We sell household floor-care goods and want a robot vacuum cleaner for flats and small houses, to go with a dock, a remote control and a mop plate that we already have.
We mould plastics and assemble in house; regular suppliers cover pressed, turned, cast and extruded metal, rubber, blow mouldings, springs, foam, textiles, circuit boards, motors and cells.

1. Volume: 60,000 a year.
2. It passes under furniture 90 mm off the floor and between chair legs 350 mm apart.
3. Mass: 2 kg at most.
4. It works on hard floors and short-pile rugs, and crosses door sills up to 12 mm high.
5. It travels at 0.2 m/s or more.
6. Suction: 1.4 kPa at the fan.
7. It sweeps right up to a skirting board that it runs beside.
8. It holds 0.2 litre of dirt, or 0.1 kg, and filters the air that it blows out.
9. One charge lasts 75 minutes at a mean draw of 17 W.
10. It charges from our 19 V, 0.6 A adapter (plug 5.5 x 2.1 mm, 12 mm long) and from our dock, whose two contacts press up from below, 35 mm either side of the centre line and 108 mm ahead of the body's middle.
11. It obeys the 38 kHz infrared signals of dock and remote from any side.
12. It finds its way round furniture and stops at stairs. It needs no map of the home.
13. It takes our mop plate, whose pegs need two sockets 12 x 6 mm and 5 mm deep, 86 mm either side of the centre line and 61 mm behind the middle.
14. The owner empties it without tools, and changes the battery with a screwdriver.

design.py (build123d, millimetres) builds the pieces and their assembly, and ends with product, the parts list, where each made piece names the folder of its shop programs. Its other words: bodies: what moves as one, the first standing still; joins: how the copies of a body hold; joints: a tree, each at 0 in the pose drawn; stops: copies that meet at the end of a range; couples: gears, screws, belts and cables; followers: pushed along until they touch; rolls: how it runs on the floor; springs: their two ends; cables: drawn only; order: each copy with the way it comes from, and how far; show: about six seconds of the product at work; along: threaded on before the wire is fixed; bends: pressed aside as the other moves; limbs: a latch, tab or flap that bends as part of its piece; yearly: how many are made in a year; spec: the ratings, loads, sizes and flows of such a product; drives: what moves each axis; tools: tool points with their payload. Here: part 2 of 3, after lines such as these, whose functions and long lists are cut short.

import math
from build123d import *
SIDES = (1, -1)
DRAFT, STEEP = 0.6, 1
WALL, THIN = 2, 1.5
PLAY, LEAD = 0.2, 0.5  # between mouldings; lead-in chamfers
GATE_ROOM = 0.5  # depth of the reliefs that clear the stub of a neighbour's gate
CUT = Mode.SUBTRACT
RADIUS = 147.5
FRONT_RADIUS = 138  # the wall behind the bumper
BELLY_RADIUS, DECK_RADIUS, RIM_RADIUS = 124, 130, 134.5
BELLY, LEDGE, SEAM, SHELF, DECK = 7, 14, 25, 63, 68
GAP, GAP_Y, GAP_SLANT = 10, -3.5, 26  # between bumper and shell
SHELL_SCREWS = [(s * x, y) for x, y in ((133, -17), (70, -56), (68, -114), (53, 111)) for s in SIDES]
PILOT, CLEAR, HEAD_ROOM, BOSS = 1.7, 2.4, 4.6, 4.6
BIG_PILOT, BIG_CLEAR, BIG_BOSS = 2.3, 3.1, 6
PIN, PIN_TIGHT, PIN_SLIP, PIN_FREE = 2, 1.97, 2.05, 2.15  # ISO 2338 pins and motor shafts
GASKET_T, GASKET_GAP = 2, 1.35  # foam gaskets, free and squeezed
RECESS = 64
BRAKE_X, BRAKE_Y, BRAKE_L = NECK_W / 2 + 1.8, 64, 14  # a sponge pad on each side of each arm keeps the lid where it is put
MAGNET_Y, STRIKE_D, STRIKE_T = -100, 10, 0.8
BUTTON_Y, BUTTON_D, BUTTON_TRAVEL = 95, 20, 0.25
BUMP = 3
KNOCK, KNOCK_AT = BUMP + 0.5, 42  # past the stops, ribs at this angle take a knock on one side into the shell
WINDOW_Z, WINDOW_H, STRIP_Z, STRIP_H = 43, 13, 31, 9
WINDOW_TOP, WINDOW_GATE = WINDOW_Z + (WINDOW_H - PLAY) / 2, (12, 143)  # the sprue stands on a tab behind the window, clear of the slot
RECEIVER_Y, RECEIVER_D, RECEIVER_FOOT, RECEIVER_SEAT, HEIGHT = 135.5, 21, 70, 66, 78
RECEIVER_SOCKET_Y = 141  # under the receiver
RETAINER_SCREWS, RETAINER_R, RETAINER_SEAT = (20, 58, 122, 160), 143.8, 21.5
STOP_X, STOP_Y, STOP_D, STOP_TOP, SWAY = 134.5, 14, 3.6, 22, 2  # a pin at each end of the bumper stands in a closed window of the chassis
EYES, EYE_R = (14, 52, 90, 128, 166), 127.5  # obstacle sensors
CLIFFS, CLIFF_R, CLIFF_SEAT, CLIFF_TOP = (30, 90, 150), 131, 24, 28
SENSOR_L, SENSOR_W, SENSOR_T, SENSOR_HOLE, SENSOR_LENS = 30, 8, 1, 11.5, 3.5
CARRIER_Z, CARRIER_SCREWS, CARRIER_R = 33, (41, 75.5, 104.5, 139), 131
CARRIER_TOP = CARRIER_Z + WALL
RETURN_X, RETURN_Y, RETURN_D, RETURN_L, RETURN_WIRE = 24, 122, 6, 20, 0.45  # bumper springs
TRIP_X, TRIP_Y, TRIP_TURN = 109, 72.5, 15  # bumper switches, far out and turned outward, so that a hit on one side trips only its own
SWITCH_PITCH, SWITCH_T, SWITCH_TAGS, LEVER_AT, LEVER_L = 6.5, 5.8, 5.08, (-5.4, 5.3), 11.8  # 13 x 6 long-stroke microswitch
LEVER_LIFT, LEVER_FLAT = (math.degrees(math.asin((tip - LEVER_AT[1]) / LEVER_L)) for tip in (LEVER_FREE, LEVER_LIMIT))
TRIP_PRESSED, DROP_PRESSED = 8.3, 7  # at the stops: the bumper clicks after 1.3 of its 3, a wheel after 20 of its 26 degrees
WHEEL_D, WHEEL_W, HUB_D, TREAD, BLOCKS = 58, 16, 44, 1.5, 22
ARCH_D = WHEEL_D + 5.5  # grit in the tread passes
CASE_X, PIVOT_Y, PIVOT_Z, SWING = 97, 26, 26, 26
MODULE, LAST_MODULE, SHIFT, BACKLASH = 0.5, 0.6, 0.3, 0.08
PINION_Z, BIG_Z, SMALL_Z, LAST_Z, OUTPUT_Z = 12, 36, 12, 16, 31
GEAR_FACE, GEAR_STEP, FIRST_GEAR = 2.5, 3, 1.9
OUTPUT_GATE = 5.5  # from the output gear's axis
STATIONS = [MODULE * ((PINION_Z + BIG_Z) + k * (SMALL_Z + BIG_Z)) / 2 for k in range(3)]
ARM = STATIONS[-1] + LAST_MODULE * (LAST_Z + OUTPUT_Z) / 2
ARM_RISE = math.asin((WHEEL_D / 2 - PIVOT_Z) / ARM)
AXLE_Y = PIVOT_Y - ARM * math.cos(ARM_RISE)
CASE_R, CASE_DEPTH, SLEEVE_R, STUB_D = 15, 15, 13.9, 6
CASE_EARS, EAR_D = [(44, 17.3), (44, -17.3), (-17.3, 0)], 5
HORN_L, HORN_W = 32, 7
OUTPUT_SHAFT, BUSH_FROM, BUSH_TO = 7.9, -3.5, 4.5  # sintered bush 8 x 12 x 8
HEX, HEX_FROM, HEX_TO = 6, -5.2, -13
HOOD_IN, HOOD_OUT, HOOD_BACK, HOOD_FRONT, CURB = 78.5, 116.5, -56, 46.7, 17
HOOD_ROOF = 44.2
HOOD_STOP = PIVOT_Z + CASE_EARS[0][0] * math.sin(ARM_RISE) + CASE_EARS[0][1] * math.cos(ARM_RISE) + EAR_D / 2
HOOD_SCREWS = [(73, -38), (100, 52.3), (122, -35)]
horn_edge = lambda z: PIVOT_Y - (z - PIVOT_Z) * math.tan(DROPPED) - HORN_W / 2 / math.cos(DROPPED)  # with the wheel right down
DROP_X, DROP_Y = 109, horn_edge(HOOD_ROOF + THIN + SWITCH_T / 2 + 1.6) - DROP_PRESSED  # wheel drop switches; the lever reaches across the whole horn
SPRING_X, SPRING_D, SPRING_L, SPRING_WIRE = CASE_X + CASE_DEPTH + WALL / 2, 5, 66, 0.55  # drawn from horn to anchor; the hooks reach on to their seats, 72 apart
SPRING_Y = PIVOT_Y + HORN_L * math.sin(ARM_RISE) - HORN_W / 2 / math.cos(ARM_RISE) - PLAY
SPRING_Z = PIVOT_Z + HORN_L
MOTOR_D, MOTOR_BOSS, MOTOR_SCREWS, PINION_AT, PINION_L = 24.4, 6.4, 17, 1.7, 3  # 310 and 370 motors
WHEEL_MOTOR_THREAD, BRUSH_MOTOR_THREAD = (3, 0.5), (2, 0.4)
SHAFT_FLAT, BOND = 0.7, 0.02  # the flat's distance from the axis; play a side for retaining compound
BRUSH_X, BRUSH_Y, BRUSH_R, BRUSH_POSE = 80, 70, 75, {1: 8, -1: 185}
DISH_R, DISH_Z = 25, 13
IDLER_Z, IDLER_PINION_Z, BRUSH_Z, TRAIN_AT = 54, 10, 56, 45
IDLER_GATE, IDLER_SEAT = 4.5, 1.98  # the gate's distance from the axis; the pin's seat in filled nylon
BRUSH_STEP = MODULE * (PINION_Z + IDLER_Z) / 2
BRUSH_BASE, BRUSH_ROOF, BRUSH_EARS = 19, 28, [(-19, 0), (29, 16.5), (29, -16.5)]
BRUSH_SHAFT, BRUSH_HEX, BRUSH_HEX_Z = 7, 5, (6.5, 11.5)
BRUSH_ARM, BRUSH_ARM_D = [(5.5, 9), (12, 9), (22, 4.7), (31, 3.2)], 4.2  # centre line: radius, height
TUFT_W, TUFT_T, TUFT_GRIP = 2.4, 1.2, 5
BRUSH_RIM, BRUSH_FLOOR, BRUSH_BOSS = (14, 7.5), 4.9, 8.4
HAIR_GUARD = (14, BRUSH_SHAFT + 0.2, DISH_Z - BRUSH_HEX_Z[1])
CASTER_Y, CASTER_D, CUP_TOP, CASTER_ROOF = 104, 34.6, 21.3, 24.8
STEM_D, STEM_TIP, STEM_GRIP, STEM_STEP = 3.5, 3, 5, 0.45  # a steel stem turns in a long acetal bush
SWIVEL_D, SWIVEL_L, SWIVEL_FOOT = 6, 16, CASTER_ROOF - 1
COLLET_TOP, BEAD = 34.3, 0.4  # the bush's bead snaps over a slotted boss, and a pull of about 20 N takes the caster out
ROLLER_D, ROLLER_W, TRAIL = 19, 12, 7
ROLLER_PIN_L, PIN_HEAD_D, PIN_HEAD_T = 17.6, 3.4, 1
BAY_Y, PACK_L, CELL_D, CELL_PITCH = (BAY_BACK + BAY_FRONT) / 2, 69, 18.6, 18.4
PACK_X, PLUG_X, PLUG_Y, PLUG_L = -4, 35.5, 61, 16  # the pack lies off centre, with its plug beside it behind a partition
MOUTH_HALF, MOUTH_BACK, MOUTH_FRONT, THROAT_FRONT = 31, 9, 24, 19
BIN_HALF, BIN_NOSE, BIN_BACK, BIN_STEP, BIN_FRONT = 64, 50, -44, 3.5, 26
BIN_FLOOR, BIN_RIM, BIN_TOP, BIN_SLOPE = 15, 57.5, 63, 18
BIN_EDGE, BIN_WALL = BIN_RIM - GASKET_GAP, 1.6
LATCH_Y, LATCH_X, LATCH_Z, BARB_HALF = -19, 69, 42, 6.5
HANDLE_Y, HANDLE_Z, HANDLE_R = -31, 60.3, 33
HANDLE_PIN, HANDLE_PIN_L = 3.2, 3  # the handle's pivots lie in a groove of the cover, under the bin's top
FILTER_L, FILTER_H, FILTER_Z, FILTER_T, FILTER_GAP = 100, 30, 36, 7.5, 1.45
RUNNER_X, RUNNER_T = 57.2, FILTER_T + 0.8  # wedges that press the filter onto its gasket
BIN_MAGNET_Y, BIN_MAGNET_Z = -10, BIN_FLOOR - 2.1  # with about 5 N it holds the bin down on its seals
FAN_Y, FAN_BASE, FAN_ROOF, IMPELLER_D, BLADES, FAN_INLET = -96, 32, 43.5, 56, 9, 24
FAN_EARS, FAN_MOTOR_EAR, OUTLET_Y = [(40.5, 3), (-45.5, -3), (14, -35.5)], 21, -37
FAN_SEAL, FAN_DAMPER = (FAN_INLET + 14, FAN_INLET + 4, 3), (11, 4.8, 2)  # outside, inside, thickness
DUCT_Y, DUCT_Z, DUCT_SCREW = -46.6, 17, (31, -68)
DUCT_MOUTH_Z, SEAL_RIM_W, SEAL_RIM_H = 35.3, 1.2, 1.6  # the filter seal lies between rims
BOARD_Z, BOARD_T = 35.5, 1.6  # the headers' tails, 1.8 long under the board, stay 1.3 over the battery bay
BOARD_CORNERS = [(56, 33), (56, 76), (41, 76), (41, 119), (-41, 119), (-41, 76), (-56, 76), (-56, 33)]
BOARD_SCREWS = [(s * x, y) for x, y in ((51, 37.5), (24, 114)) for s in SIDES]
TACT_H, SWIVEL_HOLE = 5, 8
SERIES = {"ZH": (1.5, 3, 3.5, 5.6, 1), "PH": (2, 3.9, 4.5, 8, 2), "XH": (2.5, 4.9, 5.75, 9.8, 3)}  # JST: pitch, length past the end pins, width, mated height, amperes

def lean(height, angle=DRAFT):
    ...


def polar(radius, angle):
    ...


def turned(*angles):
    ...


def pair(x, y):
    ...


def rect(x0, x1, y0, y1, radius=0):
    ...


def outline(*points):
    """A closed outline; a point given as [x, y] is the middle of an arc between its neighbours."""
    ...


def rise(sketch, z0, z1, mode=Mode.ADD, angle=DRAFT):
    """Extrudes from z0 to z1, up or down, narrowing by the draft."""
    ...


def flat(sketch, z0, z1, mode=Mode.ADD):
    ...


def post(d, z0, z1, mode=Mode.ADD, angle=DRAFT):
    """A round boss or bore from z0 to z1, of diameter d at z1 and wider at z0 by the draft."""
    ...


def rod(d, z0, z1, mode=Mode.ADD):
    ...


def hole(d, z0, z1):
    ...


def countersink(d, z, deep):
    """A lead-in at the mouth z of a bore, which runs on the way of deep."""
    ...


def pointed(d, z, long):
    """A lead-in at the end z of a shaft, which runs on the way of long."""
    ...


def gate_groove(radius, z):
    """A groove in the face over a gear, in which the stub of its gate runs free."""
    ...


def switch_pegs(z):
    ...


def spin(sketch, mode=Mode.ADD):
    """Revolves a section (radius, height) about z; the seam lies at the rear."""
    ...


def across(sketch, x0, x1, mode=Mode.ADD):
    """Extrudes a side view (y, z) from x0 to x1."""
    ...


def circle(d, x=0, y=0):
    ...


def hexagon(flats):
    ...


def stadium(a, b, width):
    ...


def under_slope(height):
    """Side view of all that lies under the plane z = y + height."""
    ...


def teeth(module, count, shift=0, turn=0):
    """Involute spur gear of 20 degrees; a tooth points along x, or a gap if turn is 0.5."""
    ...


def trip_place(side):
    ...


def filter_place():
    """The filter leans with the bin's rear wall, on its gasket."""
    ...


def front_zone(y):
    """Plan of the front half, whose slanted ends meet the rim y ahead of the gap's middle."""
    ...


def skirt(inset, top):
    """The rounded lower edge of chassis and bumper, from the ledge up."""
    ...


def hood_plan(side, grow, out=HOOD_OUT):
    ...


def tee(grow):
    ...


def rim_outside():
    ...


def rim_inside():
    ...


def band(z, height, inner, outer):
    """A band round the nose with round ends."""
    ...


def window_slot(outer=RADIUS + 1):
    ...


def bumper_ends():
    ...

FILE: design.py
def make_bumper():
    lip = SHELF + 0.1
    spring_face = RETURN_Y + RETURN_L - lean(SHELF - CARRIER_TOP - RETURN_D)
    pusher = TRIP_PRESSED + polar(BUMP, TRIP_TURN)[0] - lean(SHELF - CARRIER_TOP)
    with BuildPart() as ribs:
        with pair(RETURN_X, 0):
            rise(rect(-0.9, 0.9, spring_face, 150), SHELF, CARRIER_Z)
            with pair(4, 0):  # they guide the spring, and meet the shell 0.5 past the stops when a knock bends the nose
                rise(rect(-0.8, 0.8, spring_face - 2, 150), SHELF, CARRIER_Z)
        for side in SIDES:  # they press the switches' levers and stop on the carrier under them
            with Locations(trip_place(side)):
                rise(rect(side * 2, side * 18, pusher, pusher + 2.2), SHELF, CARRIER_Z)
        with turned(KNOCK_AT, 180 - KNOCK_AT):
            rise(rect(FRONT_RADIUS - lean(SHELF - SEAM) + polar(KNOCK, KNOCK_AT)[1], 150, -0.9, 0.9), SHELF, SEAM + 1)
        with turned(9, 171):
            rise(rect(RADIUS - 5, 150, -0.9, 0.9), SHELF, SEAM + 1)
        with Locations(*[polar(RETAINER_R, a) for a in RETAINER_SCREWS]):
            post(BOSS - 0.4, SHELF, SEAM)
        for top in ribs.faces().filter_by(Plane.XY).group_by(Axis.Z)[-1]:
            extrude(top, amount=3, dir=(0, 0, 1))
        spin(outline((0, SEAM), (RADIUS - 1, SEAM), (RADIUS - 1.5, SHELF - 0.4), (143, 65.3), (0, 65.9)), Mode.INTERSECT)
    with BuildPart() as bumper:
        spin(outline(*rim_outside(), (RIM_RADIUS, lip), (RIM_RADIUS + 2, lip), *rim_inside()[::-1]))
        add(bumper_ends(), mode=Mode.INTERSECT)
        add(ribs.part)
        with Locations((0, RECEIVER_Y)):
            post(RECEIVER_D + 0.8, lip, RECEIVER_FOOT)
            post(18, RECEIVER_FOOT, RECEIVER_SEAT, CUT)
            hole(18, lip - 1, RECEIVER_SEAT - THIN)
        flat(rect(-3.3, 3.3, RECEIVER_SOCKET_Y - 2, RECEIVER_SOCKET_Y + 2, 0.3), lip, RECEIVER_SEAT, CUT)
        add(window_slot(), mode=CUT)
        with Locations(*[polar(RETAINER_R, a) for a in RETAINER_SCREWS]):
            hole(PILOT, SEAM, SEAM + 10)
    return bumper.part


def retainer_ends():
    with BuildPart() as zone:
        rise(front_zone(GAP / 2), SEAM, LEDGE - 1)
    return zone.part


def make_bumper_retainer():
    with BuildPart() as retainer:
        spin(outline((RIM_RADIUS, LEDGE + WALL), (RIM_RADIUS, LEDGE), *skirt(0, SEAM), *skirt(WALL, SEAM)[::-1]))
        add(retainer_ends(), mode=Mode.INTERSECT)
        with Locations(*[polar(RETAINER_R, a) for a in RETAINER_SCREWS]):
            post(6.3, LEDGE + WALL - 0.3, SEAM)
            post(4.4, LEDGE - 1, RETAINER_SEAT, CUT)
            hole(CLEAR, RETAINER_SEAT, SEAM)
        with pair(STOP_X, STOP_Y):
            rod(STOP_D + 1.4, LEDGE, LEDGE + WALL)
            post(STOP_D - 2 * lean(STOP_TOP - LEDGE - WALL), LEDGE + WALL, STOP_TOP)
            pointed(STOP_D, STOP_TOP, -1)
        for side in SIDES:  # two grooves under the nose
            with BuildPart(mode=CUT):
                spin(outline((RIM_RADIUS, LEDGE - 1), (RADIUS + 1, LEDGE - 1), (RADIUS + 1, LEDGE + 4), *skirt(0.4, SEAM)[2::-1], (RIM_RADIUS, LEDGE + 0.4)))
                flat(rect(side * 8, side * 9, 130, 150), LEDGE - 1, SEAM, Mode.INTERSECT)
        flat(rect(-12, 12, 120, RIM_RADIUS + 4, 2), LEDGE, LEDGE + WALL, CUT)  # clears the front cliff sensor
    return retainer.part


def make_window():
    inner, outer, low, high = RADIUS - WALL - 0.5, RADIUS - 0.2, WINDOW_Z - 8, WINDOW_Z + 8
    with BuildPart() as window:
        add(band(WINDOW_Z, WINDOW_H - PLAY, [(inner + 0.1, high), (inner, WINDOW_Z), (inner + 0.1, low)], [(outer - 0.1, low), (outer, WINDOW_Z), (outer - 0.1, high)]))
        with Locations(WINDOW_GATE):
            post(2.4, WINDOW_Z, WINDOW_TOP)
            rise(rect(-0.8, 0.8, 0, 2.4), WINDOW_Z, WINDOW_TOP)
    return window.part


def make_buffer_strip():
    low, high = STRIP_Z - STRIP_H / 2 - 0.1, STRIP_Z + STRIP_H / 2 + 0.1
    skin = lambda z: RADIUS - 0.5 * (z - SEAM) / (SHELF - SEAM)
    return band(STRIP_Z, STRIP_H, [(skin(high), high), (skin(low), low)], [(RADIUS + 1, low), [RADIUS + 1.6, STRIP_Z], (RADIUS + 1, high)])


def make_receiver_cap():
    with BuildPart() as cap:
        post(RECEIVER_D, RECEIVER_FOOT + 0.7, HEIGHT)
        post(RECEIVER_D - 0.6, RECEIVER_FOOT + 0.7, RECEIVER_FOOT, angle=28)
        fillet(cap.edges().sort_by(Axis.Z)[-1], 0.8)
        rod(17.9, RECEIVER_SEAT + 1, RECEIVER_FOOT)  # spigot and reflecting cone
        spin(outline((0, RECEIVER_SEAT), (7.7, RECEIVER_SEAT), (7.5, HEIGHT - THIN), (3.5, HEIGHT - THIN), (0.3, HEIGHT - 4.2), (0, HEIGHT - 4.2)), CUT)
    return cap.part


def make_sensor_carrier():
    with BuildPart() as carrier:
        flat(circle(2 * 135.3) - circle(2 * 126.6) - rect(-150, 150, -150, 13), CARRIER_Z, CARRIER_TOP)
        with pair(RETURN_X, 0):
            flat(rect(-5.1, 5.1, RETURN_Y - WALL, 130), CARRIER_Z, CARRIER_TOP)
            rise(rect(-5, 5, RETURN_Y - WALL + 0.1, 131), CARRIER_TOP, CARRIER_TOP + RETURN_D + 1, angle=STEEP)
            rise(rect(-3.3, 3.3, RETURN_Y - lean(RETURN_D + 2), 133), CARRIER_TOP + RETURN_D + 2, CARRIER_TOP, CUT)
        with Locations(*map(trip_place, SIDES)):
            flat(rect(-6, 6, -3, TRIP_PRESSED, 0.4), CARRIER_Z, CARRIER_TOP)
            switch_pegs(CARRIER_TOP)
        with turned(*[a - 90 for a in EYES]):
            with pair(SENSOR_L / 2, EYE_R + SENSOR_T / 2):
                rise(rect(-1.8, 1.8, -2.1, 2.1), CARRIER_TOP, WINDOW_Z + SENSOR_W / 2 - 1, angle=STEEP)
            rise(rect(-SENSOR_L / 2 - 0.2, SENSOR_L / 2 + 0.2, EYE_R - 0.15, EYE_R + SENSOR_T + 0.15), WINDOW_Z + SENSOR_W / 2, WINDOW_Z - SENSOR_W / 2, CUT)
            rise(rect(-0.75, 0.75, EYE_R + SENSOR_T + 0.3, 135), CARRIER_TOP, WINDOW_Z + 3)  # shades the receiver from the emitter
        with Locations(*[polar(CARRIER_R, a) for a in CARRIER_SCREWS]):
            hole(CLEAR, CARRIER_Z, CARRIER_TOP)
        with Locations(*SHELL_SCREWS[-2:]):
            hole(10, CARRIER_Z, CARRIER_TOP)
    return carrier.part


def make_cliff_housing():
    with BuildPart() as housing:
        rise(rect(-8, 8, -4.2, 4.2), CLIFF_TOP, CLIFF_SEAT, angle=STEEP)
        rise(rect(-7.85, 7.85, -3.6, 3.6), CLIFF_SEAT, LEDGE + 2.5)
        rise(stadium((8, 0), (SENSOR_HOLE, 0), 5.4), CLIFF_TOP, CLIFF_SEAT)
        with pair(SENSOR_LENS, 0):
            rise(rect(-2.8, 2.8, -2.65, 2.65), CLIFF_TOP, LEDGE, CUT)
            rise(rect(-3, 3, -3, 3), CLIFF_TOP, CLIFF_TOP - 2.3, CUT)  # for the flanges of emitter and receiver
        with Locations((SENSOR_HOLE, 0)):
            hole(CLEAR, CLIFF_SEAT, CLIFF_TOP)
    return housing.part


def make_sensor_board():
    with BuildPart() as board:
        flat(rect(-SENSOR_L / 2, SENSOR_L / 2, -SENSOR_W / 2, SENSOR_W / 2, 1), 0, SENSOR_T)
        with Locations((SENSOR_HOLE, 0)):
            hole(CLEAR, 0, SENSOR_T)
    return board.part


def make_main_board():
    with BuildPart() as board:
        with BuildSketch() as edge:
            Polygon(*BOARD_CORNERS, align=None)
            fillet(edge.vertices(), 2)
            with Locations(*BOARD_SCREWS):
                Circle(CLEAR / 2, mode=CUT)
            with Locations((0, CASTER_Y)):
                Circle(SWIVEL_HOLE / 2, mode=CUT)
        extrude(amount=BOARD_T)
    return board.part


# Wheel drives

def gear_levels(k):
    """Where the k-th cluster gear begins and ends in the case."""
    foot = FIRST_GEAR + k * GEAR_STEP
    return foot, foot + 2 * GEAR_STEP if k < 2 else CASE_DEPTH - 0.3


def pin_foot(k):
    return 2.2 if k else 0


def make_gear_case():
    with BuildPart() as case:
        rise(stadium((0, 0), (ARM, 0), 2 * CASE_R), CASE_DEPTH, 0)
        for x, y in CASE_EARS:
            rise(stadium((x, y), (x, y * 0.8) if y else (x * 0.8, 0), EAR_D), CASE_DEPTH, CASE_DEPTH - 7)
        for x, y in CASE_EARS[:2]:  # ribs along its edges
            rise(outline(*[(u, math.copysign(v, y)) for u, v in ((12, CASE_R - 1), (x, CASE_R - 1), (x, CASE_R + 1.2), (12, CASE_R + 0.6))]), CASE_DEPTH, CASE_DEPTH - 5)
        rise(stadium((0, 0), (ARM, 0), 2 * (CASE_R - THIN)), CASE_DEPTH, THIN, CUT)
        post(2 * SLEEVE_R + 1, 0, HOOD_IN + 0.4 - CASE_X, angle=STEEP)  # motor sleeve, on which the arm swings
        post(2 * SLEEVE_R - 0.1, HOOD_IN + 0.4 - CASE_X, HOOD_IN - 2.5 - CASE_X, angle=STEEP)
        post(MOTOR_D + 0.2, HOOD_IN - 3 - CASE_X, 0, CUT, STEEP)
        hole(MOTOR_BOSS + 0.1, 0, THIN)
        with Locations((0, MOTOR_SCREWS / 2), (0, -MOTOR_SCREWS / 2)):
            rod(6.4, THIN, WALL)
            hole(WHEEL_MOTOR_THREAD[0] + PLAY, 0, WALL)
        for k, x in enumerate(STATIONS):  # each pin lies captive between case and cover, and bears in both
            with Locations((x, 0)):
                post(4.4, THIN, gear_levels(k)[0] - PLAY)
                hole(PIN_TIGHT, pin_foot(k), CASE_DEPTH)
        with Locations((ARM, 0)):
            rod(23.4, 0, -3)  # labyrinth ring
            hole(21, 0, -3)
            post(15, 0, BUSH_FROM - 1, angle=STEEP)
            post(15, THIN, BUSH_TO, angle=STEEP)
            hole(11.9, BUSH_FROM, BUSH_TO)  # the bush's seat and its lead-in
            post(12, BUSH_TO, BUSH_FROM + 2.8, CUT, STEEP)
            hole(9, BUSH_FROM - 1, 0)
        with Locations(*CASE_EARS):
            hole(PILOT, CASE_DEPTH - 5.5, CASE_DEPTH)
    return case.part


def case_cover(side):
    top = CASE_DEPTH + WALL
    with BuildPart() as cover:
        with BuildSketch(Plane.XY.offset(CASE_DEPTH)):
            add(stadium((0, 0), (ARM, 0), 2 * CASE_R))
            for x, y in CASE_EARS:
                add(stadium((x, y), (x, y * 0.8) if y else (x * 0.8, 0), EAR_D))
            add(rect(-HORN_W / 2, HORN_W / 2, 0, -side * (HORN_L + 3), 1.5))  # the spring's horn
            with Locations(*CASE_EARS):
                Circle(CLEAR / 2, mode=CUT)
            with Locations((-0.6, -side * HORN_L)):
                Circle(1, mode=CUT)
        extrude(amount=WALL)
        flat(stadium((0, 0), (ARM, 0), 2 * (CASE_R - THIN - 0.15)) - stadium((0, 0), (ARM, 0), 2 * (CASE_R - THIN - 1.3)), CASE_DEPTH - 1.2, CASE_DEPTH)
        post(STUB_D + 2.5, top, HOOD_OUT - CASE_X - 0.35, angle=5)
        rod(STUB_D, top, HOOD_OUT - CASE_X + 2.2)
        post(3, HOOD_OUT - CASE_X + 3, top - 0.5, CUT, 2)
        for k, x in enumerate(STATIONS):
            with Locations((x, 0)):
                post(4.6, CASE_DEPTH, gear_levels(k)[1] + PLAY, angle=STEEP)
                hole(PIN_FREE, gear_levels(k)[1], pin_foot(k) + 14.1)  # the case sets the pins' centres
                countersink(PIN_FREE, gear_levels(k)[1] + PLAY, 0.3)
        with Locations((STATIONS[-1], 0)):
            rod(4.4, top, top + 0.6)
        with Locations((ARM, 0)):
            rod(3.9, CASE_DEPTH - 3, CASE_DEPTH)
            pointed(3.9, CASE_DEPTH - 3, LEAD)
            gate_groove(OUTPUT_GATE, CASE_DEPTH)
    return cover.part


def make_right_case_cover():
    return case_cover(1)


def make_left_case_cover():
    return case_cover(-1)


def make_pinion():
    with BuildPart() as pinion:
        flat(teeth(MODULE, PINION_Z, SHIFT), 0, PINION_L)
        flat(circle(PIN + 2 * BOND) & rect(-PIN, SHAFT_FLAT + BOND, -PIN, PIN), 0, PINION_L, CUT)
        countersink(2 * SHAFT_FLAT, 0, 0.6)
    return pinion.part


def cluster(big, small, length):
    with BuildPart() as gear:
        flat(teeth(MODULE, big, -SHIFT, 0.5), 0, GEAR_FACE)
        flat(small, GEAR_FACE, length)
        flat(circle(MODULE * big - 5) - circle(MODULE * big / 2 + 2), GEAR_FACE - 0.9, GEAR_FACE, CUT)
        hole(PIN_FREE, 0, length)
    return gear.part


def make_cluster_gear():
    return cluster(BIG_Z, teeth(MODULE, SMALL_Z, SHIFT), 2 * GEAR_STEP)


def make_last_cluster_gear():
    foot, top = gear_levels(2)
    return cluster(BIG_Z, teeth(LAST_MODULE, LAST_Z), top - foot)


def make_output_gear():
    top = CASE_DEPTH - 0.3
    with BuildPart() as gear:
        flat(teeth(LAST_MODULE, OUTPUT_Z), FIRST_GEAR + 3 * GEAR_STEP, top)
        post(8.7, top - 1, BUSH_TO + PLAY, angle=STEEP)
        rod(OUTPUT_SHAFT, BUSH_TO + PLAY, HEX_FROM)
        rise(hexagon(HEX), HEX_FROM, HEX_TO)
        pointed(HEX, HEX_TO, LEAD)
        post(4, top, top - 3, CUT, STEEP)
        countersink(4, top, -0.3)
        post(3.4, top - 3, HEX_FROM + 1, CUT, STEEP)
        hole(BIG_PILOT, HEX_TO, 0)
    return gear.part


def make_wheel_hub():
    inner, outer = -1 - WHEEL_W, -1
    middle, r = (inner + outer) / 2, HUB_D / 2
    with BuildPart() as hub:
        spin(outline((0, inner), (r, inner), (r + 0.15, middle - 1), (r + 0.9, middle), (r + 0.15, middle + 1), (r, outer), (r - 1.4, outer), (r - 1.65, inner + 1.8), (0, inner + 1.8)))
        with turned(*range(0, 360, 60)):  # ribs and labyrinth ring
            rise(rect(4, 14, -0.6, 0.6), inner + 1.8, -7)
        post(19.4, inner + 1.8, -1.5, angle=STEEP)
        post(16.4, -1, inner + 1.8, CUT, STEEP)
        post(10.5, inner + 1.8, HEX_FROM, angle=STEEP)
        rise(hexagon(HEX + 0.1), HEX_FROM, HEX_TO, CUT)  # takes the torque; the screw only keeps the wheel on
        countersink(HEX + 0.1, HEX_FROM, -0.8)
        hole(24, inner, inner + 0.3)
        hole(6.2, inner, HEX_TO - THIN)
        hole(BIG_CLEAR, inner, HEX_TO)
    return hub.part


def make_tyre():
    inner, outer = -1 - WHEEL_W, -1
    middle, r, base = (inner + outer) / 2, HUB_D / 2, WHEEL_D / 2 - TREAD
    half = 0.3 * 360 / BLOCKS
    block = outline(polar(base - 1, -half), polar(WHEEL_D / 2, -0.85 * half), list(polar(WHEEL_D / 2, 0)), polar(WHEEL_D / 2, 0.85 * half), polar(base - 1, half))
    with BuildPart() as tyre:
        spin(outline((r, inner), (base - 0.5, inner), (base, middle), (base - 0.5, outer), (r, outer), (r + 0.15, middle + 1), (r + 0.9, middle), (r + 0.15, middle - 1)))
        for row, end in enumerate((inner, outer)):
            with turned(*[(k + row / 2) * 360 / BLOCKS + math.degrees(ARM_RISE) for k in range(BLOCKS)]):
                rise(block, middle, end, angle=1)
    return tyre.part


def hood_body(side, wall):
    """The wheel housing as a solid: its room, or grown by wall its skin."""
    low, wheel = CURB - (not wall), WHEEL_D / 2
    with BuildPart() as over_wheel:
        rise(hood_plan(side, wall + lean(CURB - low), CASE_X + 0.8), low, RECESS - WALL - PLAY)
        across(circle(ARCH_D + 2 * wall, AXLE_Y, wheel) + rect(-70, 0, 0, wheel + 6 + wall) + rect(-20, 70, 0, HOOD_ROOF + wall), side * 60, side * 130, Mode.INTERSECT)
    with BuildPart() as body:
        rise(hood_plan(side, wall + lean(CURB - low)), low, HOOD_STOP + wall)
        across(outline((-70, 0), (70, 0), (70, HOOD_ROOF + wall), (-5 + wall, HOOD_ROOF + wall), (-9 + wall, HOOD_STOP + wall), (-70, HOOD_STOP + wall)), side * 60, side * 130, Mode.INTERSECT)
        add(over_wheel.part)
    return body.part


def hood_notches(side):
    """The bearings of the arm, open downward."""
    with BuildPart() as notches:
        for radius, x0, x1 in ((SLEEVE_R + 0.15, HOOD_IN - 3, HOOD_IN + 1), (STUB_D / 2 + 0.12, HOOD_OUT - 1, HOOD_OUT + 3)):
            across(outline((PIVOT_Y - radius - 0.15, CURB - 1), (PIVOT_Y + radius + 0.15, CURB - 1), (PIVOT_Y + radius, PIVOT_Z), [PIVOT_Y, PIVOT_Z + radius], (PIVOT_Y - radius, PIVOT_Z)), side * x0, side * x1)
    return notches.part

def wheel_housing(side):
    roof = HOOD_ROOF + THIN
    anchor = SPRING_Y - SPRING_L + lean(SPRING_Z - SPRING_D / 2 - HOOD_STOP - 1)
    with BuildPart() as hood:
        add(hood_body(side, THIN))
        for x, y in HOOD_SCREWS:
            flat(stadium((side * x, y), (side * min(max(x, HOOD_IN), HOOD_OUT), min(y, HOOD_FRONT)), 5.6), CURB, CURB + WALL)
        rise(rect(side * (HOOD_OUT - 0.5), side * (HOOD_OUT + 1.1), -40, PIVOT_Y - 2), HOOD_ROOF, SPRING_Z)  # keeps the leads off the spring
        add(hood_body(side, 0), mode=CUT)
        add(hood_notches(side), mode=CUT)
        flat(rect(side * (SPRING_X - 1.5), side * (SPRING_X + 1.5), horn_edge(roof), PIVOT_Y + 7.2), HOOD_ROOF, roof, CUT)
        with Locations((side * SPRING_X, 0)):
            rise(rect(-1.5, 1.5, anchor - 6, anchor), HOOD_STOP + 1, SPRING_Z + 2.5)
            rise(rect(-2, 2, anchor - 4, anchor - 2.6), SPRING_Z + 3, SPRING_Z - 0.5, CUT)
        with Locations((side * DROP_X, DROP_Y)):
            switch_pegs(roof)
        with Locations(*[(side * x, y) for x, y in HOOD_SCREWS]):
            hole(CLEAR, CURB, CURB + WALL)
    return hood.part


def make_right_wheel_housing():
    return wheel_housing(1)


def make_left_wheel_housing():
    return wheel_housing(-1)


def coil(d, wire, length):
    with BuildPart() as spring:
        rod(d, 0, length)
        hole(d - 2 * wire, 0, length)
    return spring.part


def make_wheel_spring():
    return coil(SPRING_D, SPRING_WIRE, SPRING_L)


def make_bumper_spring():
    return coil(RETURN_D, RETURN_WIRE, RETURN_L)


# Side brushes

def train_outline(inset):
    return stadium((0, 0), (BRUSH_STEP, 0), 32.8 - 2 * inset) + circle(26 - 2 * inset, 2 * BRUSH_STEP)


def train_ears():
    return [stadium((x, y), (x, y * 0.6) if y else (x * 0.8, 0), 6) for x, y in BRUSH_EARS]


def make_brush_base():
    top = BRUSH_BASE + THIN
    with BuildPart() as base:
        flat(train_outline(0) + train_ears(), BRUSH_BASE, top)
        post(10.6, BRUSH_BASE, DISH_Z, angle=STEEP)
        hole(BRUSH_SHAFT + 0.2, DISH_Z, top)
        post(BRUSH_SHAFT + 0.3, top, DISH_Z + 2.8, CUT, 1.5)
        with Locations((BRUSH_STEP, 0)):
            rod(4.6, BRUSH_BASE - 2, BRUSH_BASE)
            hole(IDLER_SEAT, BRUSH_BASE - 1, top)
        with Locations(*BRUSH_EARS):
            hole(CLEAR, BRUSH_BASE, top)
    return base.part


def make_brush_case():
    foot, top = BRUSH_BASE + THIN, BRUSH_ROOF + THIN
    with BuildPart() as case:
        rise(train_outline(0), foot, top, angle=1.5)
        for ear in train_ears():
            flat(ear, foot, foot + 3)
        rise(train_outline(THIN), foot, BRUSH_ROOF, CUT, 1.5)
        rod(5.4, top, top + 2.3)
        hole(3.15, BRUSH_ROOF, top + 0.8)
        hole(2, top + 0.8, top + 0.8 + GATE_ROOM)  # room for the stub of the gear's gate
        countersink(3.15, BRUSH_ROOF, 0.4)
        with Locations((BRUSH_STEP, 0)):
            rod(5.4, top, top + 1.8)
            hole(PIN_SLIP, BRUSH_ROOF, top + 0.6)
            countersink(PIN_SLIP, BRUSH_ROOF, 0.3)
            gate_groove(IDLER_GATE, BRUSH_ROOF)
        with Locations((2 * BRUSH_STEP, 0)):
            hole(MOTOR_BOSS + 0.1, BRUSH_ROOF, top)
            with Locations((0, MOTOR_SCREWS / 2), (0, -MOTOR_SCREWS / 2)):
                hole(BRUSH_MOTOR_THREAD[0] + PLAY, BRUSH_ROOF, top)
        with Locations(*BRUSH_EARS):
            hole(CLEAR, foot, foot + 3)
    return case.part


def make_brush_idler():
    return cluster(IDLER_Z, teeth(MODULE, IDLER_PINION_Z, SHIFT), 7)


def make_brush_gear():
    foot = BRUSH_BASE + THIN + 0.1
    with BuildPart() as gear:
        flat(teeth(MODULE, BRUSH_Z, -SHIFT, 0.5), foot + 0.6, foot + 3.6)
        flat(circle(23) - circle(10), foot + 2.4, foot + 3.6, CUT)
        rod(10, foot, foot + 0.6)
        post(3, foot + 3.6, BRUSH_ROOF - 0.3)
        rod(3, BRUSH_ROOF - 0.3, BRUSH_ROOF + THIN + 0.5)
        rod(BRUSH_SHAFT, BRUSH_HEX_Z[1], foot)
        rise(hexagon(BRUSH_HEX), BRUSH_HEX_Z[1], BRUSH_HEX_Z[0])
        pointed(BRUSH_HEX, BRUSH_HEX_Z[0], LEAD)
        pointed(3, BRUSH_ROOF + THIN + 0.5, -0.3)
        hole(PILOT, BRUSH_HEX_Z[0], BRUSH_HEX_Z[0] + 6)
        post(1.3, BRUSH_HEX_Z[0] + 6, foot, CUT, STEEP)
    return gear.part


def tuft(on_floor):
    """Bristles in the hub's frame. Free, they run straight on from the arm and end 4.7 under the floor, which bends them up."""
    (r1, z1), (r2, z2) = BRUSH_ARM[-2:]
    fall, root, half = (z1 - z2) / (r2 - r1), r2 - TUFT_GRIP, TUFT_T / 2
    lands = r2 + 2 * (z2 - half) / fall
    line = [(r2, z2), [(r2 + lands) / 2, half + (z2 - half) / 4], (lands, half), (BRUSH_R, half)] if on_floor else [(BRUSH_R, z2 - (BRUSH_R - r2) * fall)]
    edge = lambda up: [type(p)((-p[0], p[1] + up)) for p in [(root, z2 + TUFT_GRIP * fall), *line]]
    flank = [(root - 1, TUFT_W / 2), (r2 + 3, TUFT_W / 2), [BRUSH_R - 18, 2.6], (BRUSH_R - 0.3, 6.5)]
    with BuildPart() as bristles:
        with turned(90):
            across(outline(*edge(half), *edge(-half)[::-1]), -8, 8)
        flat(outline(*flank, *[type(p)((p[0], -p[1])) for p in flank[::-1]]), -10, 10, Mode.INTERSECT)
        for k in range(-2, 4):
            flat(outline((BRUSH_R - 20, (k - 0.5) * 0.65), (BRUSH_R, (k - 0.5) * 1.85 - 0.1), (BRUSH_R, (k - 0.5) * 1.85 + 0.1)), -10, 10, CUT)
    return bristles.part


def make_tuft():
    return tuft(True)


def make_brush_arms():
    """Three soft arms on a ring; they fold up over a rug's edge or a sill."""
    top, middle = BRUSH_HEX_Z[1] - PLAY, BRUSH_ARM[0][1]
    socket = tuft(False)
    with BuildPart() as arm:
        with BuildLine(Plane.XZ) as path:
            FilletPolyline(*BRUSH_ARM, radius=6)
        with BuildSketch(Plane(path.line @ 0, z_dir=path.line % 0)):
            Circle(BRUSH_ARM_D / 2)
        sweep()
        with BuildSketch(Plane(path.line @ 1, z_dir=path.line % 1)):  # sleeve round the tuft
            Circle(BRUSH_ARM_D / 2 + 0.25)
        extrude(amount=-TUFT_GRIP - 2)
        add(socket, mode=CUT)
    with BuildPart() as arms:
        spin(outline((0, BRUSH_FLOOR), (6.8, BRUSH_FLOOR), (6.9, middle), (6.85, top), (0, top)))
        with turned(0, 120, 240):
            add(arm.part)
        post(BRUSH_BOSS - 0.08, BRUSH_FLOOR, BRUSH_HEX_Z[1], CUT)
    return arms.part


def brush_notches():
    with BuildPart() as notches:
        with turned(0, 120, 240):
            rise(rect(8, BRUSH_RIM[0] + 1, -BRUSH_ARM_D / 2 - 0.1, BRUSH_ARM_D / 2 + 0.1), BRUSH_HEX_Z[1] + 1, 6, angle=STEEP)
    return notches.part


def make_brush_hub():
    low, high = BRUSH_HEX_Z
    boss = BRUSH_BOSS / 2
    with BuildPart() as hub:
        spin(outline((0, 3.2), (7, 3.2), [11.2, 4.4], BRUSH_RIM, (BRUSH_RIM[0] - 0.1, high + 0.7), (0, high + 0.7)))
        spin(outline((boss + lean(high - BRUSH_FLOOR), BRUSH_FLOOR), (7, BRUSH_FLOOR), [10.2, 5.8], (12.2, 8.2), (12.3, 13), (0, 13), (0, high), (boss, high)), CUT)
        add(brush_notches(), mode=CUT)  # they drive the arms
        rise(hexagon(BRUSH_HEX + 0.1), high, low, CUT)  # takes the torque; the screw only keeps the brush on
        countersink(BRUSH_HEX + 0.1, high, -0.7)
        hole(HEAD_ROOM, 3, low - 1.3)
        hole(CLEAR, 3, low)
    return hub.part


def washer(outer, inner, thick):
    with BuildPart() as ring:
        rod(outer, 0, thick)
        hole(inner, 0, thick)
    return ring.part


def make_hair_guard():
    return washer(*HAIR_GUARD)


# Caster

def roller_pin_holes():
    with BuildPart() as holes:
        for side, wide, seat in ((1, PIN_HEAD_D + 0.4, ROLLER_PIN_L / 2), (-1, CLEAR, 11)):
            across(circle(PIN_TIGHT, -TRAIL, ROLLER_D / 2), side * (ROLLER_W / 2), side * seat)
            across(circle(wide, -TRAIL, ROLLER_D / 2), side * seat, side * 80)
    return holes.part


def roller_pin_section():
    r, head = PIN / 2, PIN_HEAD_D / 2
    return [(0, -ROLLER_PIN_L), (r - 0.2, -ROLLER_PIN_L), (r, 0.4 - ROLLER_PIN_L), (r, 0), (head, 0), (head, PIN_HEAD_T - 0.3), (head - 0.3, PIN_HEAD_T), (0, PIN_HEAD_T)]


def make_roller_pin():  # knurled under its head
    with BuildPart() as pin:
        spin(outline(*roller_pin_section()))
    return pin.part


def stem_section():
    r, tip, head, shoulder = STEM_D / 2, STEM_TIP / 2, 2.7, -SWIVEL_L - PLAY
    end = shoulder - STEM_GRIP
    return [(0, end), (tip - 0.3, end), (tip, end + LEAD), (tip, shoulder - STEM_STEP), (r, shoulder), (r, 0), (head, 0), (head, 0.9), (head - 0.3, 1.2), (0, 1.2)]


def make_caster_stem():  # its tip is knurled
    with BuildPart() as stem:
        spin(outline(*stem_section()))
    return stem.part


def make_caster_bush():
    r, top = SWIVEL_D / 2, SWIVEL_FOOT + SWIVEL_L
    bead = [(r, COLLET_TOP), (r + BEAD, COLLET_TOP + 0.7), (r + BEAD, COLLET_TOP + 1), (r - 0.05, COLLET_TOP + 2.5)]
    with BuildPart() as bush:
        spin(outline((0, SWIVEL_FOOT), (r + THIN, SWIVEL_FOOT), (r + THIN, CASTER_ROOF), (r, CASTER_ROOF), *bead, (r - 0.11, top), (0, top)))
        hole(STEM_D + 0.1, SWIVEL_FOOT, CASTER_ROOF)
        post(STEM_D + 0.1, top, CASTER_ROOF, CUT)
    return bush.part


def make_caster_cup():
    r, top, half = CASTER_D / 2, CUP_TOP, ROLLER_W / 2 + 0.4
    with BuildPart() as cup:
        spin(outline((0, 4.5), (10, 4.5), [15, 6.3], (r - 0.2, 11), (r, top), (0, top)))
        with BuildPart(mode=CUT):
            spin(outline((0, 6), (10, 6), [14, 7.5], (r - 1.7, 11.2), (r - THIN, top), (0, top)))
            rise(rect(-half - 2.6, half + 2.6, -20, ROLLER_D / 2 - TRAIL + 2.7), 4, top, CUT)
        post(7.4, top, SWIVEL_FOOT - 0.3, angle=3)
        rod(5.2, SWIVEL_FOOT - 0.3, SWIVEL_FOOT)  # thrust face
        rise(rect(-half - 0.1, half + 0.1, -20, ROLLER_D / 2 - TRAIL + 1), 4, top - THIN, CUT)
        flat(rect(-3, 3, -2.8, 4), SWIVEL_FOOT - STEM_GRIP, top - THIN)
        hole(STEM_TIP - 0.04, SWIVEL_FOOT - STEM_GRIP, SWIVEL_FOOT)
        spin(outline((0, SWIVEL_FOOT), (STEM_D / 2, SWIVEL_FOOT), (STEM_D - STEM_TIP, SWIVEL_FOOT - 5 * STEM_STEP), (0, SWIVEL_FOOT - 5 * STEM_STEP)), CUT)
        add(roller_pin_holes(), mode=CUT)
    return cup.part


def make_caster_roller():
    r, half = ROLLER_D / 2, ROLLER_W / 2
    with BuildPart() as roller:
        spin(outline((0, -half), (r - 1.8, -half), [r, 0], (r - 1.8, half), (0, half)))
        for way in SIDES:
            rise(circle(2 * r - 6.6) - circle(5.4), way * half, way * 0.9, CUT)
        hole(PIN_FREE, -half, half)
    return roller.part


# Bin

def bin_inlet():
    with BuildPart() as inlet:
        flat(rect(-MOUTH_HALF, MOUTH_HALF, MOUTH_BACK - 2, THROAT_FRONT - 2, 1), 10, 50)
        across(under_slope(BIN_SLOPE + 2.2), -50, 50, Mode.INTERSECT)
    return inlet.part


def filter_window(depth=3):
    """Its edges are bevelled, and slide over the filter seal."""
    x, y, bevel = FILTER_L / 2 - THIN, FILTER_H / 2 - THIN, 2.1
    mouth = rect(-x - bevel, x + bevel, -y - bevel, y + bevel, 1 + bevel)
    with BuildPart() as window:
        with Locations(Pos(0, BIN_BACK, FILTER_Z) * Rot(90, 0, 0)):
            flat(rect(-x, x, -y, y, 1), -2.3, 0)
            rise(mouth, 0, -BIN_WALL, angle=55)
            flat(mouth, 0, depth)
    return window.part


def make_bin():
    with BuildPart() as box:
        rise(tee(0), BIN_EDGE, BIN_FLOOR)
        across(under_slope(BIN_SLOPE), -80, 80, CUT)
        across(outline((BIN_BACK, BIN_FLOOR + 2), (BIN_BACK, BIN_FLOOR), (BIN_BACK + 1.6, BIN_FLOOR)), -80, 80, CUT)  # lead-in past the filter seal
        with BuildPart(mode=CUT):
            rise(tee(-BIN_WALL), BIN_EDGE, BIN_FLOOR + BIN_WALL)
            across(under_slope(BIN_SLOPE + 2.2), -80, 80, CUT)
        guide, inner, outer = filter_place().position.Y + RUNNER_T - lean(FILTER_Z - BIN_FLOOR - 1), RUNNER_X + 0.2, RUNNER_X + 2.2
        frame, jog, back = FILTER_L / 2 + 4.5, guide - 2.4, BIN_BACK + 1
        channel = [(frame - 2, guide), (inner, guide), (inner, jog), (frame, jog), (frame, back), (frame + 2, back), (frame + 2, jog - 2), (outer, jog - 2), (outer, guide + 2), (frame - 2, guide + 2)]
        for side in SIDES:
            rise(outline(*[(side * x, y) for x, y in channel]), BIN_FLOOR + 1, BIN_RIM - 2.5)  # the filter's guides take it only with its gasket to the window
            rise(rect(side * 58.4, side * 59.8, BIN_BACK - 0.6, back), BIN_EDGE, BIN_FLOOR + 3)  # ribs and notches in the rear face
            flat(rect(side * 26.5, side * 29.5, BIN_BACK - 1, back), BIN_FLOOR, BIN_FLOOR + 2.6, CUT)
            with Locations((0, LATCH_Y + BARB_HALF - 0.7), (0, LATCH_Y - BARB_HALF + 0.7)):
                rise(rect(side * (BIN_HALF - 1), side * (LATCH_X - 0.25), -0.8, 0.8), BIN_EDGE, LATCH_Z)
        with Locations((0, BIN_MAGNET_Y)):  # seat of the strike
            rod(STRIKE_D + 2.4, BIN_FLOOR + 1, BIN_FLOOR + 0.1 + STRIKE_T + BIN_WALL)
            hole(STRIKE_D + PLAY, BIN_FLOOR, BIN_FLOOR + 0.1 + STRIKE_T)
        add(bin_inlet(), mode=CUT)
        add(filter_window(), mode=CUT)
    return box.part


def latch_windows():
    with BuildPart() as windows:
        for side in SIDES:
            rise(rect(side * (LATCH_X - 3), side * (LATCH_X + 0.25), LATCH_Y - BARB_HALF - 0.25, LATCH_Y + BARB_HALF + 0.25), BIN_RIM + THIN, LATCH_Z - 0.05)
    return windows.part


def pivot_room():
    across(circle(HANDLE_PIN + PLAY, HANDLE_Y, HANDLE_Z), -HANDLE_R - HANDLE_PIN_L - 1, HANDLE_R + HANDLE_PIN_L + 1, CUT)


def make_bin_cover():
    top = BIN_RIM + THIN
    with BuildPart() as cover:
        flat(tee(0.5), BIN_RIM, top)
        flat(rect(-FILTER_L / 2, FILTER_L / 2, BIN_BACK + 5, BIN_BACK + 6.2), BIN_RIM - 2, BIN_RIM)  # keeps the filter down
        flat(tee(-1.1) - tee(-2.3), top, top + 1)  # locates the bin top for welding
        flat(rect(-LATCH_X - THIN, LATCH_X + THIN, LATCH_Y - 11, LATCH_Y + 11), BIN_RIM, top)
        for side in SIDES:
            rise(rect(side * (LATCH_X - 0.15), side * (LATCH_X + THIN), LATCH_Y - 11, LATCH_Y + 11), BIN_RIM, LATCH_Z - 2.7)
            with Locations((0, LATCH_Y + BARB_HALF + 0.95), (0, LATCH_Y - BARB_HALF - 0.95)):  # they locate the cover on the lugs
                flat(rect(side * (BIN_HALF + 0.7), side * (LATCH_X - 1.4), -0.6, 0.6), BIN_RIM - 3, BIN_RIM)
            with BuildSketch(Plane.XZ.offset(-LATCH_Y)):  # barb with its lead-in
                Polygon(*[(side * x, z) for x, z in ((LATCH_X + 0.3, LATCH_Z - 0.05), (LATCH_X - 1.2, LATCH_Z - 0.05), (LATCH_X - 1.2, LATCH_Z - 0.55), (LATCH_X + 0.3, LATCH_Z - 2.6))][::side], align=None)
            extrude(amount=BARB_HALF, both=True)
        add(latch_windows(), mode=CUT)
        pivot_room()
    return cover.part


BIN_GASKET = (0.4, -2.7)  # its edges, from the bin's outline


def make_bin_gasket():
    with BuildPart() as gasket:
        flat(tee(BIN_GASKET[0]) - tee(BIN_GASKET[1]), 0, GASKET_T)
    return gasket.part


def handle_outline(grow, back):
    return circle(2 * (HANDLE_R + grow), 0, HANDLE_Y) & rect(-50, 50, HANDLE_Y - back, 50)


def handle_well():
    with BuildPart() as room:
        rise(handle_outline(0.5, (HANDLE_PIN + PLAY) / 2 + 0.05), BIN_TOP, BIN_RIM + THIN)
    return room.part


def make_bin_top():
    foot, back = BIN_RIM + THIN, (HANDLE_PIN + PLAY) / 2
    with BuildPart() as top:
        rise(tee(0.5), foot, BIN_TOP)
        fillet(top.faces().sort_by(Axis.Z)[-1].edges(), 0.8)
        flat(tee(-1) - handle_outline(2, back + THIN), foot, BIN_TOP - THIN, CUT)
        add(handle_well(), mode=CUT)
        flat(rect(-HANDLE_R - HANDLE_PIN_L, HANDLE_R + HANDLE_PIN_L, HANDLE_Y - back, HANDLE_Y + back), foot, HANDLE_Z, CUT)
        pivot_room()
    return top.part


def make_bin_handle():
    foot = BIN_RIM + THIN + 0.1
    with BuildPart() as handle:
        flat(handle_outline(0, 0) - circle(24, 0, HANDLE_Y + 16), foot, HANDLE_Z + HANDLE_PIN / 2)
        flat(circle(24, 0, HANDLE_Y + 18), foot, HANDLE_Z, CUT)  # room for a fingernail
        across(circle(HANDLE_PIN - 0.02, HANDLE_Y, HANDLE_Z), -HANDLE_R - HANDLE_PIN_L, HANDLE_R + HANDLE_PIN_L)
    return handle.part


def make_filter_frame():
    x, y = FILTER_L / 2, FILTER_H / 2
    with BuildPart() as frame:
        rise(rect(-x - 4.2, x + 4.2, -y - 4.3, y + 4.3, 1), FILTER_T, 0)
        rise(rect(-x - 2.8, x + 2.8, -y - 2.9, y + 2.9), FILTER_T, 1.4, CUT)
        flat(rect(-x + 1.5, x - 1.5, -y + 1.5, y - 1.5), 0, 2, CUT)
        rise(rect(-12, 12, -y - 5.9, -y - 4.2, 0.5), FILTER_T, FILTER_T + 8)  # pull tab; upside down, it keeps the cover from shutting
        rise(rect(-12, 12, -y - 5.9, -y - 3.4, 0.5), FILTER_T, 4.2)
        wedge = lean(y + 2, 2 * DRAFT)
        for side in SIDES:
            across(outline((-y - 2, FILTER_T - 1.2), (y + 2, FILTER_T - 1.2), (y + 2, RUNNER_T - wedge), (-y - 2, RUNNER_T + wedge)), side * (x + 4.05), side * RUNNER_X)
    return frame.part


def make_pleats():
    count, x, y = 40, FILTER_L / 2 + 2.6, FILTER_H / 2 + 2.7
    folds = [(-x + k * x / count, 1.4 + 4.9 * (k % 2)) for k in range(2 * count + 1)]
    with BuildPart() as pleats:
        with turned(90):
            across(outline(*folds, *[(u, z + 1) for u, z in folds[::-1]]), -y, y)
    return pleats.part


def sheet(length, width, thick, web=0):
    with BuildPart() as piece:
        flat(rect(-length / 2, length / 2, -width / 2, width / 2, 1.5), 0, thick)
        if web:
            flat(rect(web - length / 2, length / 2 - web, web - width / 2, width / 2 - web, 1), 0, thick, CUT)
    return piece.part


SHEETS = {  # length, width, thickness and, for a frame, its web
    "mesh": (FILTER_L + 8, FILTER_H + 8, 0.2), "flap": (2 * MOUTH_HALF + 6, 22, 0.1), "inlet seal": (2 * MOUTH_HALF + 8, 22, 4, 4),
    "filter gasket": (FILTER_L + 7, FILTER_H + 7, GASKET_T, 3), "filter seal": (112, 40, 4, 4.5), "battery pad": (60, 40, 3), "lid brake": (BRAKE_L, BRAKE_L, 3),
    "outlet foam": (28, 13, 3)}  # the outlet's foam is reticulated, 10 pores an inch; the brake's is firm EPDM sponge; the others are soft polyurethane, 4 kPa at a quarter's squeeze


def make_mesh():
    return sheet(*SHEETS["mesh"])


def make_inlet_flap():
    return sheet(*SHEETS["flap"])


def make_inlet_seal():
    return sheet(*SHEETS["inlet seal"])


def make_filter_gasket():
    return sheet(*SHEETS["filter gasket"])


def make_lid_brake():
    return sheet(*SHEETS["lid brake"])


def make_filter_seal():
    return sheet(*SHEETS["filter seal"])


def make_battery_pad():
    return sheet(*SHEETS["battery pad"])


def make_outlet_foam():
    return sheet(*SHEETS["outlet foam"])



def duct_hole(reach=35):
    with BuildPart() as cut:
        with Locations(Pos(0, 0, DUCT_Y - FAN_Y) * Rot(-90, 0, 0)):
            rod(FAN_INLET + 4, FAN_BASE - 4.5, reach)
    return cut.part


def make_fan_duct():
    """Built along its mouth's axis: z rearward, y up."""
    x, deep = DUCT_SCREW[0], DUCT_Y - DUCT_SCREW[1]
    length, height, _, web = SHEETS["filter seal"]
    seat = lambda grow: rect(-length / 2 - grow, length / 2 + grow, DUCT_MOUTH_Z - height / 2 - grow, DUCT_MOUTH_Z + height / 2 + grow, 1.5 + grow)
    roof = DUCT_MOUTH_Z + height / 2 - web - 0.1 - SEAL_RIM_W
    with BuildPart() as duct:
        flat(seat(0.1 + SEAL_RIM_W), -SEAL_RIM_H, THIN)
        flat(seat(0.1) - rect(-50, 50, roof, roof + SEAL_RIM_W), -SEAL_RIM_H, 0, CUT)
        rise(rect(-53.5, 53.5, DUCT_Z, roof + THIN, 3), THIN, 11.5)
        rise(rect(-26, 26, DUCT_Z + 0.1, FAN_BASE - 1.5, 3), 11, 70)
        for side in SIDES:
            rise(rect(side * 25, side * (x + 4), DUCT_Z - 0.2, DUCT_Z + WALL + 0.3), THIN, deep + 4)
        with BuildSketch(Plane.XZ.offset(-DUCT_Z + 1)):
            for side in SIDES:
                add(stadium((side * x, deep), (side * x, deep + 9), CLEAR))
        extrude(amount=-5, mode=CUT)
        rise(rect(-52, 52, DUCT_Z + THIN, roof, THIN), 0, 10, CUT)
        rise(rect(-24.5, 24.5, DUCT_Z + 0.2 + THIN, FAN_BASE - 1.5 - THIN, THIN), 10, 70 - THIN, CUT)
        add(duct_hole(), mode=CUT)
    return duct.part


def make_fan_seal():
    return washer(*FAN_SEAL)


def make_fan_damper():
    return washer(*FAN_DAMPER)


def scroll_outline(grow, end=OUTLET_Y):
    small, big, shift = 33 + grow, 38 + grow, 2.5
    tongue = -12 + grow
    return outline((tongue, end), (tongue, shift - math.sqrt(small ** 2 - tongue ** 2)), [small, shift], (0, small + shift), [-big * math.sqrt(0.5), big * math.sqrt(0.5) - shift], (-big, -shift), (-big, end))


def fan_ears():
    return [stadium((x, y), (x * 0.85, y * 0.85), 10) for x, y in FAN_EARS]


def scroll_room():
    with BuildPart() as room:
        rise(scroll_outline(0, OUTLET_Y - 2), FAN_BASE + THIN, FAN_ROOF)
    return room.part


def make_fan_base():
    with BuildPart() as base:
        flat(scroll_outline(THIN) + fan_ears(), FAN_BASE, FAN_BASE + THIN)
        flat(scroll_outline(-0.1, OUTLET_Y + 1) - scroll_outline(-1.2), FAN_BASE + THIN, FAN_BASE + THIN + 1)  # centres the scroll for welding
        hole(FAN_INLET, FAN_BASE, FAN_BASE + THIN)
        with Locations(*FAN_EARS):
            hole(BOSS + 1, FAN_BASE, FAN_BASE + THIN)
    return base.part


def make_fan_scroll():
    foot, top = FAN_BASE + THIN, FAN_ROOF + THIN
    with BuildPart() as scroll:
        rise(scroll_outline(THIN), foot, top)
        for ear in fan_ears():
            flat(ear, foot, foot + WALL)
        add(scroll_room(), mode=CUT)
        hole(8.2, FAN_ROOF, top)
        with pair(FAN_MOTOR_EAR, 0):
            post(BOSS, top, top + 6.2)
            hole(PILOT, top, top + 7)
        with Locations(*FAN_EARS):
            hole(BOSS + 1, foot, foot + WALL)
    return scroll.part


def make_impeller():
    r, top = IMPELLER_D / 2, FAN_ROOF - 0.8
    blade = outline(polar(12.5, 0), list(polar(20, -30)), polar(r - 0.3, -50), polar(r - 0.3, -43.5), list(polar(20.4, -24.5)), polar(12.8, 10))
    with BuildPart() as impeller:
        rod(IMPELLER_D, top - 1.2, top)
        post(5, top - 1.2, top - 5, angle=15)
        with turned(*range(0, 360, 360 // BLADES)):
            rise(blade, top - 1.2, FAN_BASE + 3.5, angle=1.5)
        hole(PIN_TIGHT, top - 5, top)  # the knurl of the motor's shaft bites into it
    return impeller.part


def make_impeller_shroud():
    with BuildPart() as shroud:
        rod(IMPELLER_D, FAN_BASE + 2.3, FAN_BASE + 3.5)
        rod(FAN_INLET - 0.8, FAN_BASE + 0.6, FAN_BASE + 2.3)
        rod(FAN_INLET + 1, FAN_BASE + 3.5, FAN_BASE + 4.3)  # centres between the blades
        post(FAN_INLET - 3.2, FAN_BASE, FAN_BASE + 5, CUT)
    return shroud.part


# Bought parts

def screw(d, length, head, high, point=0.0):
    with BuildPart() as part:
        tip = [(0.1 * d, -length), (d / 2, point - length)] if point else [(d / 2 - 0.25, -length), (d / 2, 0.25 - length)]
        spin(outline((0, -length), *tip, (d / 2, 0), (head / 2, 0), (head / 2, 0.5 * high), [0.44 * head, 0.8 * high], (head / 3, high), (0, high)))
        with turned(0, 90):
            flat(rect(-head / 4, head / 4, -d / 8, d / 8), 0.4 * high, high, CUT)
    return part.part


def make_short_screw():
    return screw(2.2, 6.5, 4.2, 1.83, 1.76)


def make_long_screw():
    return screw(2.2, 9.5, 4.2, 1.83, 1.76)


def make_big_screw():
    return screw(2.9, 9.5, 5.5, 2.41, 2.32)


def make_wheel_motor_screw():  # fitted with thread locker, like the next
    return screw(3, 5, 5.6, 2.4)


def make_brush_motor_screw():
    return screw(2, 4, 4, 1.6)


def dowel(length):
    with BuildPart() as pin:
        rod(PIN, 0, length)
        chamfer(pin.edges().filter_by(GeomType.CIRCLE), 0.3)
    return pin.part


def make_magnet():
    with BuildPart() as magnet:
        rod(8, 0, 2)
        chamfer(magnet.edges().filter_by(GeomType.CIRCLE), 0.15)
    return magnet.part


def motor_can(length, thread):
    with BuildPart() as can:
        rod(MOTOR_D, -length, 0)
        fillet(can.edges().filter_by(GeomType.CIRCLE), 0.6)
        rod(MOTOR_BOSS, 0, 1.2)
        hole(PIN + 0.1, -length, 1.2)
        hole(17, -length + 2.5, -3.5)
        with Locations((0, MOTOR_SCREWS / 2), (0, -MOTOR_SCREWS / 2)):
            hole(thread[0], -3.4, 0)
        with pair(8.5, 0):
            flat(rect(-0.25, 0.25, -1, 1), -length - THIN, -length)
    return can.part


def motor_rotor(length, tail=0):
    with BuildPart() as rotor:
        rod(PIN, -length - tail, PINION_AT + PINION_L)
        flat(rect(SHAFT_FLAT, PIN, -PIN, PIN), PINION_AT, PINION_AT + PINION_L, CUT)
        rod(16.4, -length + 2.7, -3.7)
        if tail:
            rod(12, -length - tail, -length - tail + 2.5)  # the encoder's magnet
    return rotor.part


def make_encoder_board():
    with BuildPart() as board:
        rod(23, -1.2, 0)
        hole(4, -1.2, 0)
        with Locations((0, 8.6), (0, -8.6)):
            flat(rect(-2, 2, -0.8, 0.8), -4.5, -1.2)
    return board.part


def make_fan_motor():
    with BuildPart() as motor:
        rod(34, 0, 14)
        fillet(motor.edges().sort_by(Axis.Z)[-1], 1.5)
        flat(stadium((-FAN_MOTOR_EAR, 0), (FAN_MOTOR_EAR, 0), 7), 6.2, 7.2)
        rod(8, -1.4, 0)
        hole(PIN + 0.1, -1.4, 3)
        hole(28, 3, 12)
        with pair(FAN_MOTOR_EAR, 0):
            hole(CLEAR, 6, 8)
    return motor.part


def make_fan_rotor():
    with BuildPart() as rotor:
        rod(PIN, -7.3, 4)
        rod(27, 3.2, 11.8)
    return rotor.part


def make_battery():
    with BuildPart() as pack:
        across(stadium((-CELL_PITCH, 0), (CELL_PITCH, 0), CELL_D), -PACK_L / 2, PACK_L / 2)
        fillet(pack.faces().filter_by(Plane.YZ).edges(), 1)
    return pack.part


def make_battery_plug():
    """A plug and its socket in the battery's lead, which a hand parts once the door is off."""
    pitch, ends, width, _, _ = SERIES["XH"]
    with BuildPart() as plug:
        flat(rect(-width / 2, width / 2, -PLUG_L / 2, PLUG_L / 2, 0.5), 0, 2 * pitch + ends)
    return plug.part


def make_switch_case():
    with BuildPart() as case:
        flat(rect(-6.4, 6.4, -1.5, 5, 0.4), 0, SWITCH_T)
        with pair(SWITCH_PITCH / 2, 0):
            hole(PIN, 0, SWITCH_T)
        with Locations(LEVER_AT):
            hole(1.3, SWITCH_T / 2 - 1.7, SWITCH_T / 2 + 1.7)
        with Locations((-SWITCH_TAGS, 0), (0, 0), (SWITCH_TAGS, 0)):
            flat(rect(-0.25, 0.25, -5, -1.5), SWITCH_T / 2 - 0.6, SWITCH_T / 2 + 0.6)
    return case.part


def make_switch_lever():
    with BuildPart() as lever:
        with Locations(Location((*LEVER_AT, SWITCH_T / 2), (0, 0, LEVER_LIFT))):
            rod(1.2, -1.6, 1.6)
            flat(rect(0, LEVER_L, -0.15, 0.15), -1.6, 1.6)
    return lever.part


def make_rocker_housing():
    with BuildPart() as housing:
        flat(rect(-10.5, 10.5, -7.5, 7.5, 1), 0, 2)
        flat(rect(-9.45, 9.45, -6.35, 6.35), -12.5, 0)
        flat(rect(-10.3, 10.3, -2.8, 2.8), -4, -1.9)  # catches behind the panel
        flat(rect(-8.45, 8.45, -5.65, 5.65), -4.6, 2, CUT)
        with Locations(Pos(0, 0, 1) * Rot(90, 0, 0)):
            hole(1.3, -6.1, 6.1)
        with Locations((0, 0), (7, 0)):
            flat(rect(-0.4, 0.4, -2.4, 2.4), -20, -12.5)
    return housing.part


def make_rocker():
    with BuildPart() as rocker:
        with Locations(Pos(0, 0, 1) * Rot(0, -10, 0) * Rot(90, 0, 0)):
            flat(circle(16.6) & outline((0, 1.3), (-8.3, 2.8), (-8.3, -2), (8.3, -2), (8.3, 2.8)), -5.5, 5.5)
            rod(1.2, -6.05, 6.05)
    return rocker.part


def make_jack():
    with BuildPart() as jack:
        flat(rect(-4.5, 4.5, -6.5, 4.5), -14.5, 0)
        hole(6.4, -9.5, 0)
        rod(2, -9.5, -1)
        with pair(2.5, 0):
            flat(rect(-1, 1, 1.3, 1.7), -18.5, -14.5)
    return jack.part


def make_receiver():
    with BuildPart() as receiver:
        rod(17.5, 0, 1)
        flat(rect(-2.5, 2.5, -3, 3), 1, 3.8)
        with Locations((0, 0, 3.8)):
            Sphere(2)
    return receiver.part


def make_tact_switch():
    with BuildPart() as switch:
        flat(rect(-3, 3, -3, 3), 0, 3.5)
        hole(3.6, 2.5 - BUTTON_TRAVEL, 3.5)
    return switch.part


def make_tact_plunger():
    with BuildPart() as plunger:
        rod(3.5, 2.5, TACT_H)
    return plunger.part
